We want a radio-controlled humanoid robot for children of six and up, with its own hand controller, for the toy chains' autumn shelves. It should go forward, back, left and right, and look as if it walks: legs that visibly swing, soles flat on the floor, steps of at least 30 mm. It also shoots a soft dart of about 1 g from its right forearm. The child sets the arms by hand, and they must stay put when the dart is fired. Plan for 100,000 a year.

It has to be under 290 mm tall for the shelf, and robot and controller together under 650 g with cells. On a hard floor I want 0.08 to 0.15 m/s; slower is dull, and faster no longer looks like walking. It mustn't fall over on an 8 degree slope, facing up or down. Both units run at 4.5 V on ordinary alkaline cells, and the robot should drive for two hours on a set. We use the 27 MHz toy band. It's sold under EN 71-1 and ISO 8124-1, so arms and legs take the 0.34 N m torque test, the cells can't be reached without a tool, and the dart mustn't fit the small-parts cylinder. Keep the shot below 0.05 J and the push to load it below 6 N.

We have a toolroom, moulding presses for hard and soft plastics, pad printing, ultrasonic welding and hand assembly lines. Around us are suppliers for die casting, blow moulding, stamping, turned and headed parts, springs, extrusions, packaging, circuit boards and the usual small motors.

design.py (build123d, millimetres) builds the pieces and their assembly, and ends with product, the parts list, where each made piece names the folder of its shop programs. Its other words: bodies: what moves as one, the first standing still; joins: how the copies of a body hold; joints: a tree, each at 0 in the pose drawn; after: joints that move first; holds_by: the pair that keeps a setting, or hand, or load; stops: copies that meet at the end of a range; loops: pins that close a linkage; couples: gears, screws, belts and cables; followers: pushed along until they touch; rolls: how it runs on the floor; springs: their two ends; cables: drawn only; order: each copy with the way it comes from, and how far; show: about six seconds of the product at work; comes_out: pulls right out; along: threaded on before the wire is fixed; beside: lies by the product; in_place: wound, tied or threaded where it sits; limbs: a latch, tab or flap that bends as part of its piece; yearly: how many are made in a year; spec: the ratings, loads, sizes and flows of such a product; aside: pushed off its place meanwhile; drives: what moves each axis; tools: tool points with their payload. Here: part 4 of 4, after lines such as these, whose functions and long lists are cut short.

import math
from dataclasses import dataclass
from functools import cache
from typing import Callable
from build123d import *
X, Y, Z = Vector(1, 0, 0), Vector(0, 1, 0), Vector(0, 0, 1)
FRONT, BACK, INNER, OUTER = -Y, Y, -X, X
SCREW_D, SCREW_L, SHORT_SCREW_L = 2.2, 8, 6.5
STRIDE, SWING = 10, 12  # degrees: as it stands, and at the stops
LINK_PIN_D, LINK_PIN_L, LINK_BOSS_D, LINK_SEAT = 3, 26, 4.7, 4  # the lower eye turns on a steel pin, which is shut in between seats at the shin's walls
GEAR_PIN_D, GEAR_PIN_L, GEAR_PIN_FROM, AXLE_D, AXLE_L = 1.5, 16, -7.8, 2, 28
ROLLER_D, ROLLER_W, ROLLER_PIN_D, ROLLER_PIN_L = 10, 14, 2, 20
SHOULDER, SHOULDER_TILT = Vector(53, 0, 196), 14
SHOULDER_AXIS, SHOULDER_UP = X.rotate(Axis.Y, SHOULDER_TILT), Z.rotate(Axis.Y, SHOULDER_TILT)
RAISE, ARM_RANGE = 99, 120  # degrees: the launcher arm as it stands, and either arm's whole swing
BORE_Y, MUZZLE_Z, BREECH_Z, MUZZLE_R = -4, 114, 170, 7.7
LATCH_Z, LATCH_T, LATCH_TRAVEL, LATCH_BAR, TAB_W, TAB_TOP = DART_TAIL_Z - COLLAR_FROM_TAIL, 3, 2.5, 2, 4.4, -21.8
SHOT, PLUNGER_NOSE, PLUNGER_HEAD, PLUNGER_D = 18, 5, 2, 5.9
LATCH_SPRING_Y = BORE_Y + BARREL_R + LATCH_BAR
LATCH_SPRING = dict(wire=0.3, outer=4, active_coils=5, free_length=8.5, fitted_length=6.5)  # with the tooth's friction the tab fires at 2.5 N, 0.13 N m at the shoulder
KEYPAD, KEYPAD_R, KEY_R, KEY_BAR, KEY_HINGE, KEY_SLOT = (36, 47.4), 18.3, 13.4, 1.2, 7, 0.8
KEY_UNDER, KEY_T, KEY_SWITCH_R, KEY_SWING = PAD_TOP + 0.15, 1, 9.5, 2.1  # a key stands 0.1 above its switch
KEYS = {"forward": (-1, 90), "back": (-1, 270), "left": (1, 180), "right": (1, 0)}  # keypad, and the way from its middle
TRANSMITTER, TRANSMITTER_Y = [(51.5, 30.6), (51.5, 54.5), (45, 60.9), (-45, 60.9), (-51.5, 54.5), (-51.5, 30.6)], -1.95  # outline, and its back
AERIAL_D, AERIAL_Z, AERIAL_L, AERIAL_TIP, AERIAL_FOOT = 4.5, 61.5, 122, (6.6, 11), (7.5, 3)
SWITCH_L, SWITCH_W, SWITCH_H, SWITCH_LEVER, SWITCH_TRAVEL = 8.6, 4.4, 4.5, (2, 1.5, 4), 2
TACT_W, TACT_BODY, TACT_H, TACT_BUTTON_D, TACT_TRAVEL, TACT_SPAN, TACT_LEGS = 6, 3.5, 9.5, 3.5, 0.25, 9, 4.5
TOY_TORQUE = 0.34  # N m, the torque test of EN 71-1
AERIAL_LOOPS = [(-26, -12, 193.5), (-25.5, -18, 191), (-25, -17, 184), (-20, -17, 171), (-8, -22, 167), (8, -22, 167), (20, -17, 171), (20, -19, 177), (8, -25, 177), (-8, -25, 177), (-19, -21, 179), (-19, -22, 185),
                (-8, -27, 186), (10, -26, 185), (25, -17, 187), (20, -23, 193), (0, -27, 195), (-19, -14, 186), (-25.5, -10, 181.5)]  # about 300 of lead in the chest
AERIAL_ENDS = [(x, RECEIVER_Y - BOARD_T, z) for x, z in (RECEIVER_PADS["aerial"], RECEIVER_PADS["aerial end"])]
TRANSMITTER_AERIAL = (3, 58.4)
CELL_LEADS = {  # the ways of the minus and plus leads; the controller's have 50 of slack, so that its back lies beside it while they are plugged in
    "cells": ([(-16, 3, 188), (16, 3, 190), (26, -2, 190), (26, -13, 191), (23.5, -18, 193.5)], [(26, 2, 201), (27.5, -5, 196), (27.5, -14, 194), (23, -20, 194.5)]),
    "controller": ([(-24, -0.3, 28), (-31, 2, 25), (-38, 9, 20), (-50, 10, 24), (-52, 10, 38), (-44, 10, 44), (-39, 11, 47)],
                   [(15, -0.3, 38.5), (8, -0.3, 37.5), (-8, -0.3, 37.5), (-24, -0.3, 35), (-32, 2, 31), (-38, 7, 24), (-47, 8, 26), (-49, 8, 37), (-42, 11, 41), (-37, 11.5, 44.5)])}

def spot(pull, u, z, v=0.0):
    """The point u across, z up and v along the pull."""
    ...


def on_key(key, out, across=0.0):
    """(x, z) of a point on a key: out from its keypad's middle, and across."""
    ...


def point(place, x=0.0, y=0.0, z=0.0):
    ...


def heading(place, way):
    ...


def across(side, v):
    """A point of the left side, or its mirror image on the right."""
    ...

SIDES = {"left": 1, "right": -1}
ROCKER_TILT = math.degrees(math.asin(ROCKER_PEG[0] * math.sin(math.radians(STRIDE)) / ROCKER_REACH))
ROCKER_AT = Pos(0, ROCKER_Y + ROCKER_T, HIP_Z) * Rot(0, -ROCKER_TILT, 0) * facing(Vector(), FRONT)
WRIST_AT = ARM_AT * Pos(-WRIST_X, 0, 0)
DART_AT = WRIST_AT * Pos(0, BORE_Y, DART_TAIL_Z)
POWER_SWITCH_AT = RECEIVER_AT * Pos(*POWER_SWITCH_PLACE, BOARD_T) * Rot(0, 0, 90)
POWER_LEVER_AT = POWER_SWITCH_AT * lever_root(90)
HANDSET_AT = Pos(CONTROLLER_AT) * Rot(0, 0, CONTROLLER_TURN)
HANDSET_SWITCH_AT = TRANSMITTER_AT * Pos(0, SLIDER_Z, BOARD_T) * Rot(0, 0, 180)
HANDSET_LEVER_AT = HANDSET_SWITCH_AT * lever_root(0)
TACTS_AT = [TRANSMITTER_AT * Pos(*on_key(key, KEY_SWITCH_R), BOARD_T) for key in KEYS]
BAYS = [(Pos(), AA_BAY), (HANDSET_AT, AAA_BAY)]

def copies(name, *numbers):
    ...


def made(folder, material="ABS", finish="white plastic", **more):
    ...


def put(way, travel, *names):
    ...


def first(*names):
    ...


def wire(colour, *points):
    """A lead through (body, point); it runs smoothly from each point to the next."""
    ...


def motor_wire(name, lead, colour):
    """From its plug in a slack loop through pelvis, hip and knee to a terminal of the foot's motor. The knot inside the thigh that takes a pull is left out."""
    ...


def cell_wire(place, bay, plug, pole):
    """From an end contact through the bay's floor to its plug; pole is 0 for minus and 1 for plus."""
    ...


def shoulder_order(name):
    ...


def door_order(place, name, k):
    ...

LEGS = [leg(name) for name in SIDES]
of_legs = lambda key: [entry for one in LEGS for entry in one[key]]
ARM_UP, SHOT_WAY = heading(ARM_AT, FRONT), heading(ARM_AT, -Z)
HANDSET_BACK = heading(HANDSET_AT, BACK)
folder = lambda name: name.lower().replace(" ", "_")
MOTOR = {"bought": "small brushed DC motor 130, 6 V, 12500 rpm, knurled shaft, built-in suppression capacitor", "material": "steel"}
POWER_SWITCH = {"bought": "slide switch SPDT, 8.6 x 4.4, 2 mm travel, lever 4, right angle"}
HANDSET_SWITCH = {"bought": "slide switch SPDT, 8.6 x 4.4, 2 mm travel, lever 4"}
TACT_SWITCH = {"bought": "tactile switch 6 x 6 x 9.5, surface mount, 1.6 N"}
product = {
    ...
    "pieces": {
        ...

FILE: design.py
        "Roller": made("roller", "acetal (POM)", "black plastic"),
        **{name: made(folder(name), "cold-heading steel C10C", "steel") for name in ("Axle", "Leg rod", "Link rod")},
        **{f"{name} screw": {"bought": f"TAPPING {SCREW_D}x{SCREW_L}"} for name in ("Pelvis", "Thigh", "Shin", "Gearcase", "Torso", "Head", "Armour", "Arm", "Controller", "Receiver", "Door")},
        "Transmitter screw": {"bought": f"TAPPING {SCREW_D}x{SHORT_SCREW_L}"},
        "Screw retainer": {"bought": "nylon retaining washer for a 2.2 screw, 4.3 x 0.5", "material": "pa6", "finish": "white plastic", "grams": 0.007},
        **{name: {"bought": f"ISO2338 {d:g}x{length:g}"} for name, d, length in (("Gear pin", GEAR_PIN_D, GEAR_PIN_L), ("Roller pin", ROLLER_PIN_D, ROLLER_PIN_L), ("Link pin", LINK_PIN_D, LINK_PIN_L))},
        "Motor": {**MOTOR, "finish": "zinc steel", "grams": 16.6},
        "Motor shaft": {**MOTOR, "finish": "steel", "grams": 0.27},
        "Power switch": {**POWER_SWITCH, "material": "zinc steel", "finish": "zinc steel", "grams": 0.37},
        "Power switch lever": {**POWER_SWITCH, "material": "pom", "finish": "black plastic", "grams": 0.04},
        "Controller switch": {**HANDSET_SWITCH, "material": "zinc steel", "finish": "zinc steel", "grams": 0.37},
        "Controller switch lever": {**HANDSET_SWITCH, "material": "pom", "finish": "black plastic", "grams": 0.04},
        "Key switch": {**TACT_SWITCH, "material": "pa6", "finish": "black plastic", "grams": 0.25},
        "Key switch button": {**TACT_SWITCH, "material": "pom", "finish": "grey plastic", "grams": 0.094},
        "Lead socket": {"bought": "JST PH socket B2B-PH-K, 2 pins, 2 A", "material": "pa6", "finish": "white plastic", "grams": 0.12},
        "Lead plug": {"bought": "JST PH plug PHR-2 with crimp contacts, 2 A", "material": "pa6", "finish": "white plastic", "grams": 0.13},
        "Lamp": {"bought": "LED 3", "finish": "#c01818 plastic"},
        "AA cell": {"bought": "CELL AA", "grams": 23},
        "AAA cell": {"bought": "CELL AAA", "grams": 11.5},
    },
    "bodies": {
        "trunk": ["Pelvis front-1"],
        **LEGS[0]["bodies"], **LEGS[1]["bodies"],
        "rocker": ["Rocker-1"],
        "left arm": ["Left arm front-1", "Left arm back-1", "Hand-1", "Friction ring-1", *copies("Arm screw", 1, 2)],
        "right arm": ["Right arm front-1", "Right arm back-1", "Launcher cover-1", "Barrel-1", "Friction ring-2", "Shot spring-1", "Latch spring-1", *copies("Arm screw", 3, 4)],
        "latch": ["Latch-1"],
        "plunger": ["Plunger-1"],
        "dart": ["Dart shaft-1", "Dart tip-1"],
        "power slider": ["Power switch lever-1", "Slider-1"],
        "controller slider": ["Controller switch lever-1", "Slider-2"],
        **{f"{key} button": [f"Key switch button-{k + 1}"] for k, key in enumerate(KEYS)},
    },
    "joins": [
        *of_legs("joins"),
        ["Visor-1", "Head front-1", "stake"], ["Launcher cover-1", "Right arm front-1", "stake"],
        ["Friction ring-1", "Left arm back-1", "press"], ["Friction ring-2", "Right arm back-1", "press"], ["Dart tip-1", "Dart shaft-1", "overmould"],
        ["Slider-1", "Power switch lever-1", "press"], ["Slider-2", "Controller switch lever-1", "press"],
        ["Aerial tip-1", "Aerial sleeve-1", "weld"], ["Aerial foot-1", "Aerial sleeve-1", "weld"],  # ultrasonic
        *[[name, "Receiver board-1", "solder"] for name in ("Power switch-1", *copies("Lead socket", 1, 2, 3))],
        *[[f"Lead plug-{k}", f"Lead socket-{k}", "press"] for k in (1, 2, 3, 4)],
        *[[name, "Transmitter board-1", "solder"] for name in ("Controller switch-1", "Lamp-1", "Lead socket-4", *copies("Key switch", 1, 2, 3, 4))],
        *[[f"{size} {kind} contact-{k}", shell, "stake"] for size, shell in (("AA", "Torso back-1"), ("AAA", "Controller back-1")) for kind in ("end", "bridge") for k in (1, 2)],
    ],
    "joints": [
        *of_legs("joints"),
        {"name": "rocker", "type": "hinge", "on": "trunk", "moves": "rocker", "at": point(ROCKER_AT), "axis": Y},
        {"name": "left shoulder", "type": "hinge", "on": "trunk", "moves": "left arm", "at": SHOULDER, "axis": -SHOULDER_AXIS, "range": [0, ARM_RANGE], "holds_by": ["Friction ring-1", "Left armour front-1"]},
        {"name": "right shoulder", "type": "hinge", "on": "trunk", "moves": "right arm", "at": across(-1, SHOULDER), "axis": across(-1, SHOULDER_AXIS), "range": [-RAISE, ARM_RANGE - RAISE], "holds_by": ["Friction ring-2", "Right armour front-1"]},
        {"name": "firing tab", "type": "slide", "on": "right arm", "moves": "latch", "at": point(WRIST_AT, 0, BORE_Y, LATCH_Z), "axis": -ARM_UP, "range": [0, LATCH_TRAVEL]},
        {"name": "plunger", "type": "slide", "on": "right arm", "moves": "plunger", "at": point(DART_AT, z=PLUNGER_NOSE), "axis": SHOT_WAY, "range": [0, SHOT], "after": {"firing tab": LATCH_TRAVEL}, "holds_by": ["Latch-1", "Dart shaft-1"]},
        {"name": "dart", "type": "slide", "on": "plunger", "moves": "dart", "at": point(DART_AT), "axis": SHOT_WAY, "range": [0, 60], "after": {"firing tab": LATCH_TRAVEL}, "comes_out": True},
        {"name": "power switch", "type": "slide", "on": "trunk", "moves": "power slider", "at": point(POWER_LEVER_AT), "axis": heading(POWER_SWITCH_AT, X), "range": [0, SWITCH_TRAVEL]},
        {"name": "controller switch", "type": "slide", "on": "trunk", "moves": "controller slider", "at": point(HANDSET_LEVER_AT), "axis": heading(HANDSET_SWITCH_AT, X), "range": [0, SWITCH_TRAVEL]},
        *[{"name": f"{key} button", "type": "slide", "on": "trunk", "moves": f"{key} button", "at": point(place, z=TACT_H), "axis": HANDSET_BACK, "range": [0, TACT_TRAVEL]} for key, place in zip(KEYS, TACTS_AT)],
    ],
    "limbs": [
        {"name": f"{key} key", "of": "Controller front-1", "box": [[f(u for u, _ in corners), y, f(z for _, z in corners)] for f, y in ((min, -KEY_UNDER - 2), (max, 0.07 - KEY_UNDER))],
         "at": point(HANDSET_AT, *spot(FRONT, *on_key(key, KEY_BAR + KEY_SLOT / 4), KEY_UNDER + KEY_T / 2)), "axis": heading(HANDSET_AT, Z.rotate(Axis.Y, -way)), "range": [0, KEY_SWING]}
        for key, (_, way) in KEYS.items() for corners in [[on_key(key, KEY_BAR + KEY_SLOT / 4, -KEY_R), on_key(key, KEY_R, KEY_R)]]],
    "followers": [{"joint": f"{key} button", "between": [f"Key switch button-{k + 1}", f"{key} key"], "toward": -1} for k, key in enumerate(KEYS)],
    "stops": [
        *of_legs("stops"),
        *[{"joint": f"{name} shoulder", "at": end - RAISE * (name == "right"), "between": [f"{name.capitalize()} arm {half}-1", f"{name.capitalize()} armour {armour}-1"]} for name in SIDES for end, half, armour in ((0, "front", "front"), (ARM_RANGE, "back", "back"))],
        *[{"joint": "firing tab", "at": end, "between": ["Latch-1", "Barrel-1"]} for end in (0, LATCH_TRAVEL)],
        {"joint": "plunger", "at": SHOT, "between": ["Plunger-1", "Barrel-1"]},
    ],
    "loops": of_legs("loops"),
    "couples": [
        *of_legs("couples"),
        # Peg and fork follow a sine, which within the swing is taken as a fixed ratio
        {"follows": "rocker", "drive": "left hip", "ratio": -ROCKER_TILT / STRIDE, "between": ["Rocker-1", "Left thigh inner-1"]},
        {"follows": "right hip", "drive": "rocker", "ratio": STRIDE / ROCKER_TILT, "between": ["Right thigh inner-1", "Rocker-1"]},
    ],
    "drives": of_legs("drives"),
    # The heel rollers touch only when it leans back.
    "rolls": {"along": FRONT, "wheels": [["left wheel", "Tyre-1", "Tyre-2"], ["right wheel", "Tyre-3", "Tyre-4"], ["left toe roller", "Roller-1"], ["right toe roller", "Roller-3"]]},
    "springs": [
        {"copy": "Shot spring-1", "from": ["right arm", point(WRIST_AT, 0, BORE_Y, BREECH_Z + 0.1)], "to": ["plunger", point(DART_AT, z=PLUNGER_NOSE + PLUNGER_HEAD)]},
        {"copy": "Latch spring-1", "from": ["right arm", point(WRIST_AT, 0, LATCH_SPRING_Y + LATCH_SPRING["fitted_length"], LATCH_Z - LATCH_T / 2)], "to": ["latch", point(WRIST_AT, 0, LATCH_SPRING_Y, LATCH_Z - LATCH_T / 2)]},
    ],
    # Robot rail: 4.5 V from three AA cells, 0.3 to 0.5 A running and 1.1 A at stall, by the red and black leads and their plug to the receiver, through its 1.1 A resettable fuse and a MOSFET that blocks reversed cells.
    # The slide switch feeds amplifier and decoder, and through a filter and a 2.5 V regulator the detector. The decoder's four outputs work two H-bridges of 4 A transistors. One drives the left motor, one the right,
    # each through a 0.25 A resettable fuse, a plug in the pelvis and a pair of leads through hip and knee. The aerial lead lies in two loops in the chest, its far end soldered to a blind pad.
    # The decoder reads each motor's current on a shunt: a rise of 0.04 A over its lowest in a stride tells it that the stride has reached its stop, and over 0.35 A, a jammed foot, it cuts that motor.
    # There is no brake, encoder or stop button: the motors stop with the signal.
    # Controller rail: 4.5 V from three AAA cells, 25 mA, through a plug, a 0.2 A resettable fuse, a diode and its slide switch to encoder and lamp. The encoder powers the 27.145 MHz transmitter only while a key is down.
    # Its aerial lead runs up the sleeve. Encoder and decoder are programmed chips; their code is left out
    "cables": [
        *[motor_wire(name, lead, colour) for name in SIDES for lead, colour in (("a", "yellow"), ("b", "blue"))],
        *[cell_wire(place, bay, plug, pole) for (place, bay), plug in zip(BAYS, CELL_LEADS) for pole in (0, 1)],
        wire("white", *[("trunk", Vector(*p)) for p in (AERIAL_ENDS[0], *AERIAL_LOOPS, AERIAL_ENDS[1])]),
        wire("white", *[("trunk", point(HANDSET_AT, *p)) for p in ((TRANSMITTER_AERIAL[0], TRANSMITTER_Y, TRANSMITTER_AERIAL[1]), (1.8, 0.2, 58.2), (0, 0, 61), (0, 0, AERIAL_Z + 4), (0, 0, AERIAL_Z + AERIAL_L - 2))]),
    ],
    "order": [
        *of_legs("order"),
        {"group": "head", "steps": [first("Head front-1"), put(FRONT, 20, "Visor-1"), put(BACK, 20, "Head back-1"), put(BACK, 40, "Head screw-1")]},
        {"group": "left arm", "steps": [first("Left arm back-1"), put(FRONT, 20, "Hand-1"), put(FRONT, 20, "Left arm front-1"), put(BACK, 25, *copies("Arm screw", 1, 2)), {"put": ["Friction ring-1"], "in_place": "opened"}]},
        {"group": "barrel", "steps": [first("Barrel-1"), put(-SHOT_WAY, 45, "Latch-1"), put(-SHOT_WAY, 30, "Plunger-1"), put(-SHOT_WAY, 20, "Shot spring-1")]},
        {"group": "launcher top", "steps": [first("Right arm front-1"), put(ARM_UP, 15, "Launcher cover-1")]},
        {"group": "right arm", "steps": [
            first("Right arm back-1"), put(ARM_UP, 20, "Latch spring-1"), put(ARM_UP, 30, "@barrel"), put(ARM_UP, 30, "@launcher top"), put(-ARM_UP, 25, *copies("Arm screw", 3, 4)),
            {"put": ["Friction ring-2"], "in_place": "opened"}]},
        *map(shoulder_order, SIDES),
        {"group": "receiver", "steps": [first("Receiver board-1"), put(FRONT, 10, "Power switch-1", "Power switch lever-1"), put(FRONT, 10, "Lead socket-1"), put(BACK, 10, *copies("Lead socket", 2, 3)), put(X, 10, "Slider-1")]},
        {"group": "torso", "steps": [
            first("Torso back-1"), put(BACK, 25, *copies("AA end contact", 1, 2), *copies("AA bridge contact", 1, 2)), put(FRONT, 30, "@receiver"), put(FRONT, 12, *copies("Receiver screw", 1, 2)),
            put(FRONT, 20, "Lead plug-1"), put(FRONT, 45, "@head"), put(FRONT, 70, "@left shoulder"), put(FRONT, 70, "@right shoulder"), put(FRONT, 130, "Torso front-1"), put(BACK, 60, *copies("Torso screw", 1, 2, 3, 4))]},
        {"group": "dart", "steps": [first("Dart shaft-1"), put(SHOT_WAY, 15, "Dart tip-1")]},
        {"group": "transmitter", "steps": [
            first("Transmitter board-1"), *[put(-HANDSET_BACK, 10, f"Key switch-{k}", f"Key switch button-{k}") for k in (1, 2, 3, 4)], put(-HANDSET_BACK, 10, "Controller switch-1", "Controller switch lever-1"),
            put(-HANDSET_BACK, 10, "Lamp-1"), put(HANDSET_BACK, 10, "Lead socket-4"), put(-HANDSET_BACK, 10, "Slider-2")]},
        {"group": "aerial", "steps": [first("Aerial sleeve-1"), put(-Z, 8, "Aerial foot-1"), put(Z, 15, "Aerial tip-1")]},
        # In both bays the plug's leads are soldered to the end contacts while the shell is open.
        {"group": "controller bay", "steps": [first("Controller back-1"), put(HANDSET_BACK, 20, *copies("AAA end contact", 1, 2), *copies("AAA bridge contact", 1, 2))]},
        {"group": "controller", "steps": [
            first("Controller front-1"), put(HANDSET_BACK, 25, "@transmitter"), put(HANDSET_BACK, 12, *copies("Transmitter screw", 1, 2, 3, 4)), put(HANDSET_BACK, 12, "@aerial"),
            put(HANDSET_BACK, 12, "Lead plug-4"), put(HANDSET_BACK, 15, "@controller bay"), put(HANDSET_BACK, 25, *copies("Controller screw", 1, 2, 3, 4)),
            *[put(HANDSET_BACK, 20, cell) for cell in copies("AAA cell", 1, 2, 3)], *door_order(HANDSET_AT, "Controller door-1", 2)]},
        first("Pelvis front-1"), put(X, 80, "Leg rod-1", "Link rod-1"), put(X, 60, "@left leg"), put(-X, 60, "@right leg"),
        put(X, 15, "Hip cap-1"), put(-X, 15, "Hip cap-2"), put(X, 12, "Thigh pad-1"), put(-X, 12, "Thigh pad-2"), put(BACK, 25, "Rocker-1"),
        put(BACK, 130, "@torso"), put(BACK, 15, *copies("Lead plug", 2, 3)), put(BACK, 50, "Pelvis back-1"), put(BACK, 55, *copies("Pelvis screw", 1, 2, 3)),
        *[put(BACK, 25, cell) for cell in copies("AA cell", 1, 2, 3)], *door_order(Pos(), "Robot door-1", 1),
        {**put(SHOT_WAY, 50, "@dart"), "aside": {"Latch-1": -ARM_UP * LATCH_TRAVEL}}, put(-X, 60, "@controller"),
    ],
    "beside": ["Controller front-1"],
    "show": [
        {"move": {"roll": 40, "left hip": -2 * STRIDE}, "seconds": 0.8}, {"move": {"roll": 80, "left hip": 0, "left shoulder": 70}, "seconds": 0.8},
        {"move": {"roll": 120, "left hip": -2 * STRIDE, "right shoulder": -70}, "seconds": 0.8}, {"move": {"roll": 160, "left hip": 0, "left shoulder": 0, "right shoulder": 0}, "seconds": 1},
        {"move": {"firing tab": LATCH_TRAVEL}, "seconds": 0.6}, {"move": {"plunger": SHOT, "dart": 60}, "seconds": 0.5}, {"move": {"roll": 60}, "seconds": 1.2},
    ],
    "tools": [{"on": "Barrel-1", "at": point(WRIST_AT, 0, BORE_Y, MUZZLE_Z), "payload_kg": 0.001}],
    "spec": {"size": [None, None, 260], "grams": 550, "volts": 4.5, "loads": [{"joint": joint, "newton_metres": TOY_TORQUE} for joint in ("left shoulder", "right shoulder", "left hip")]},
}
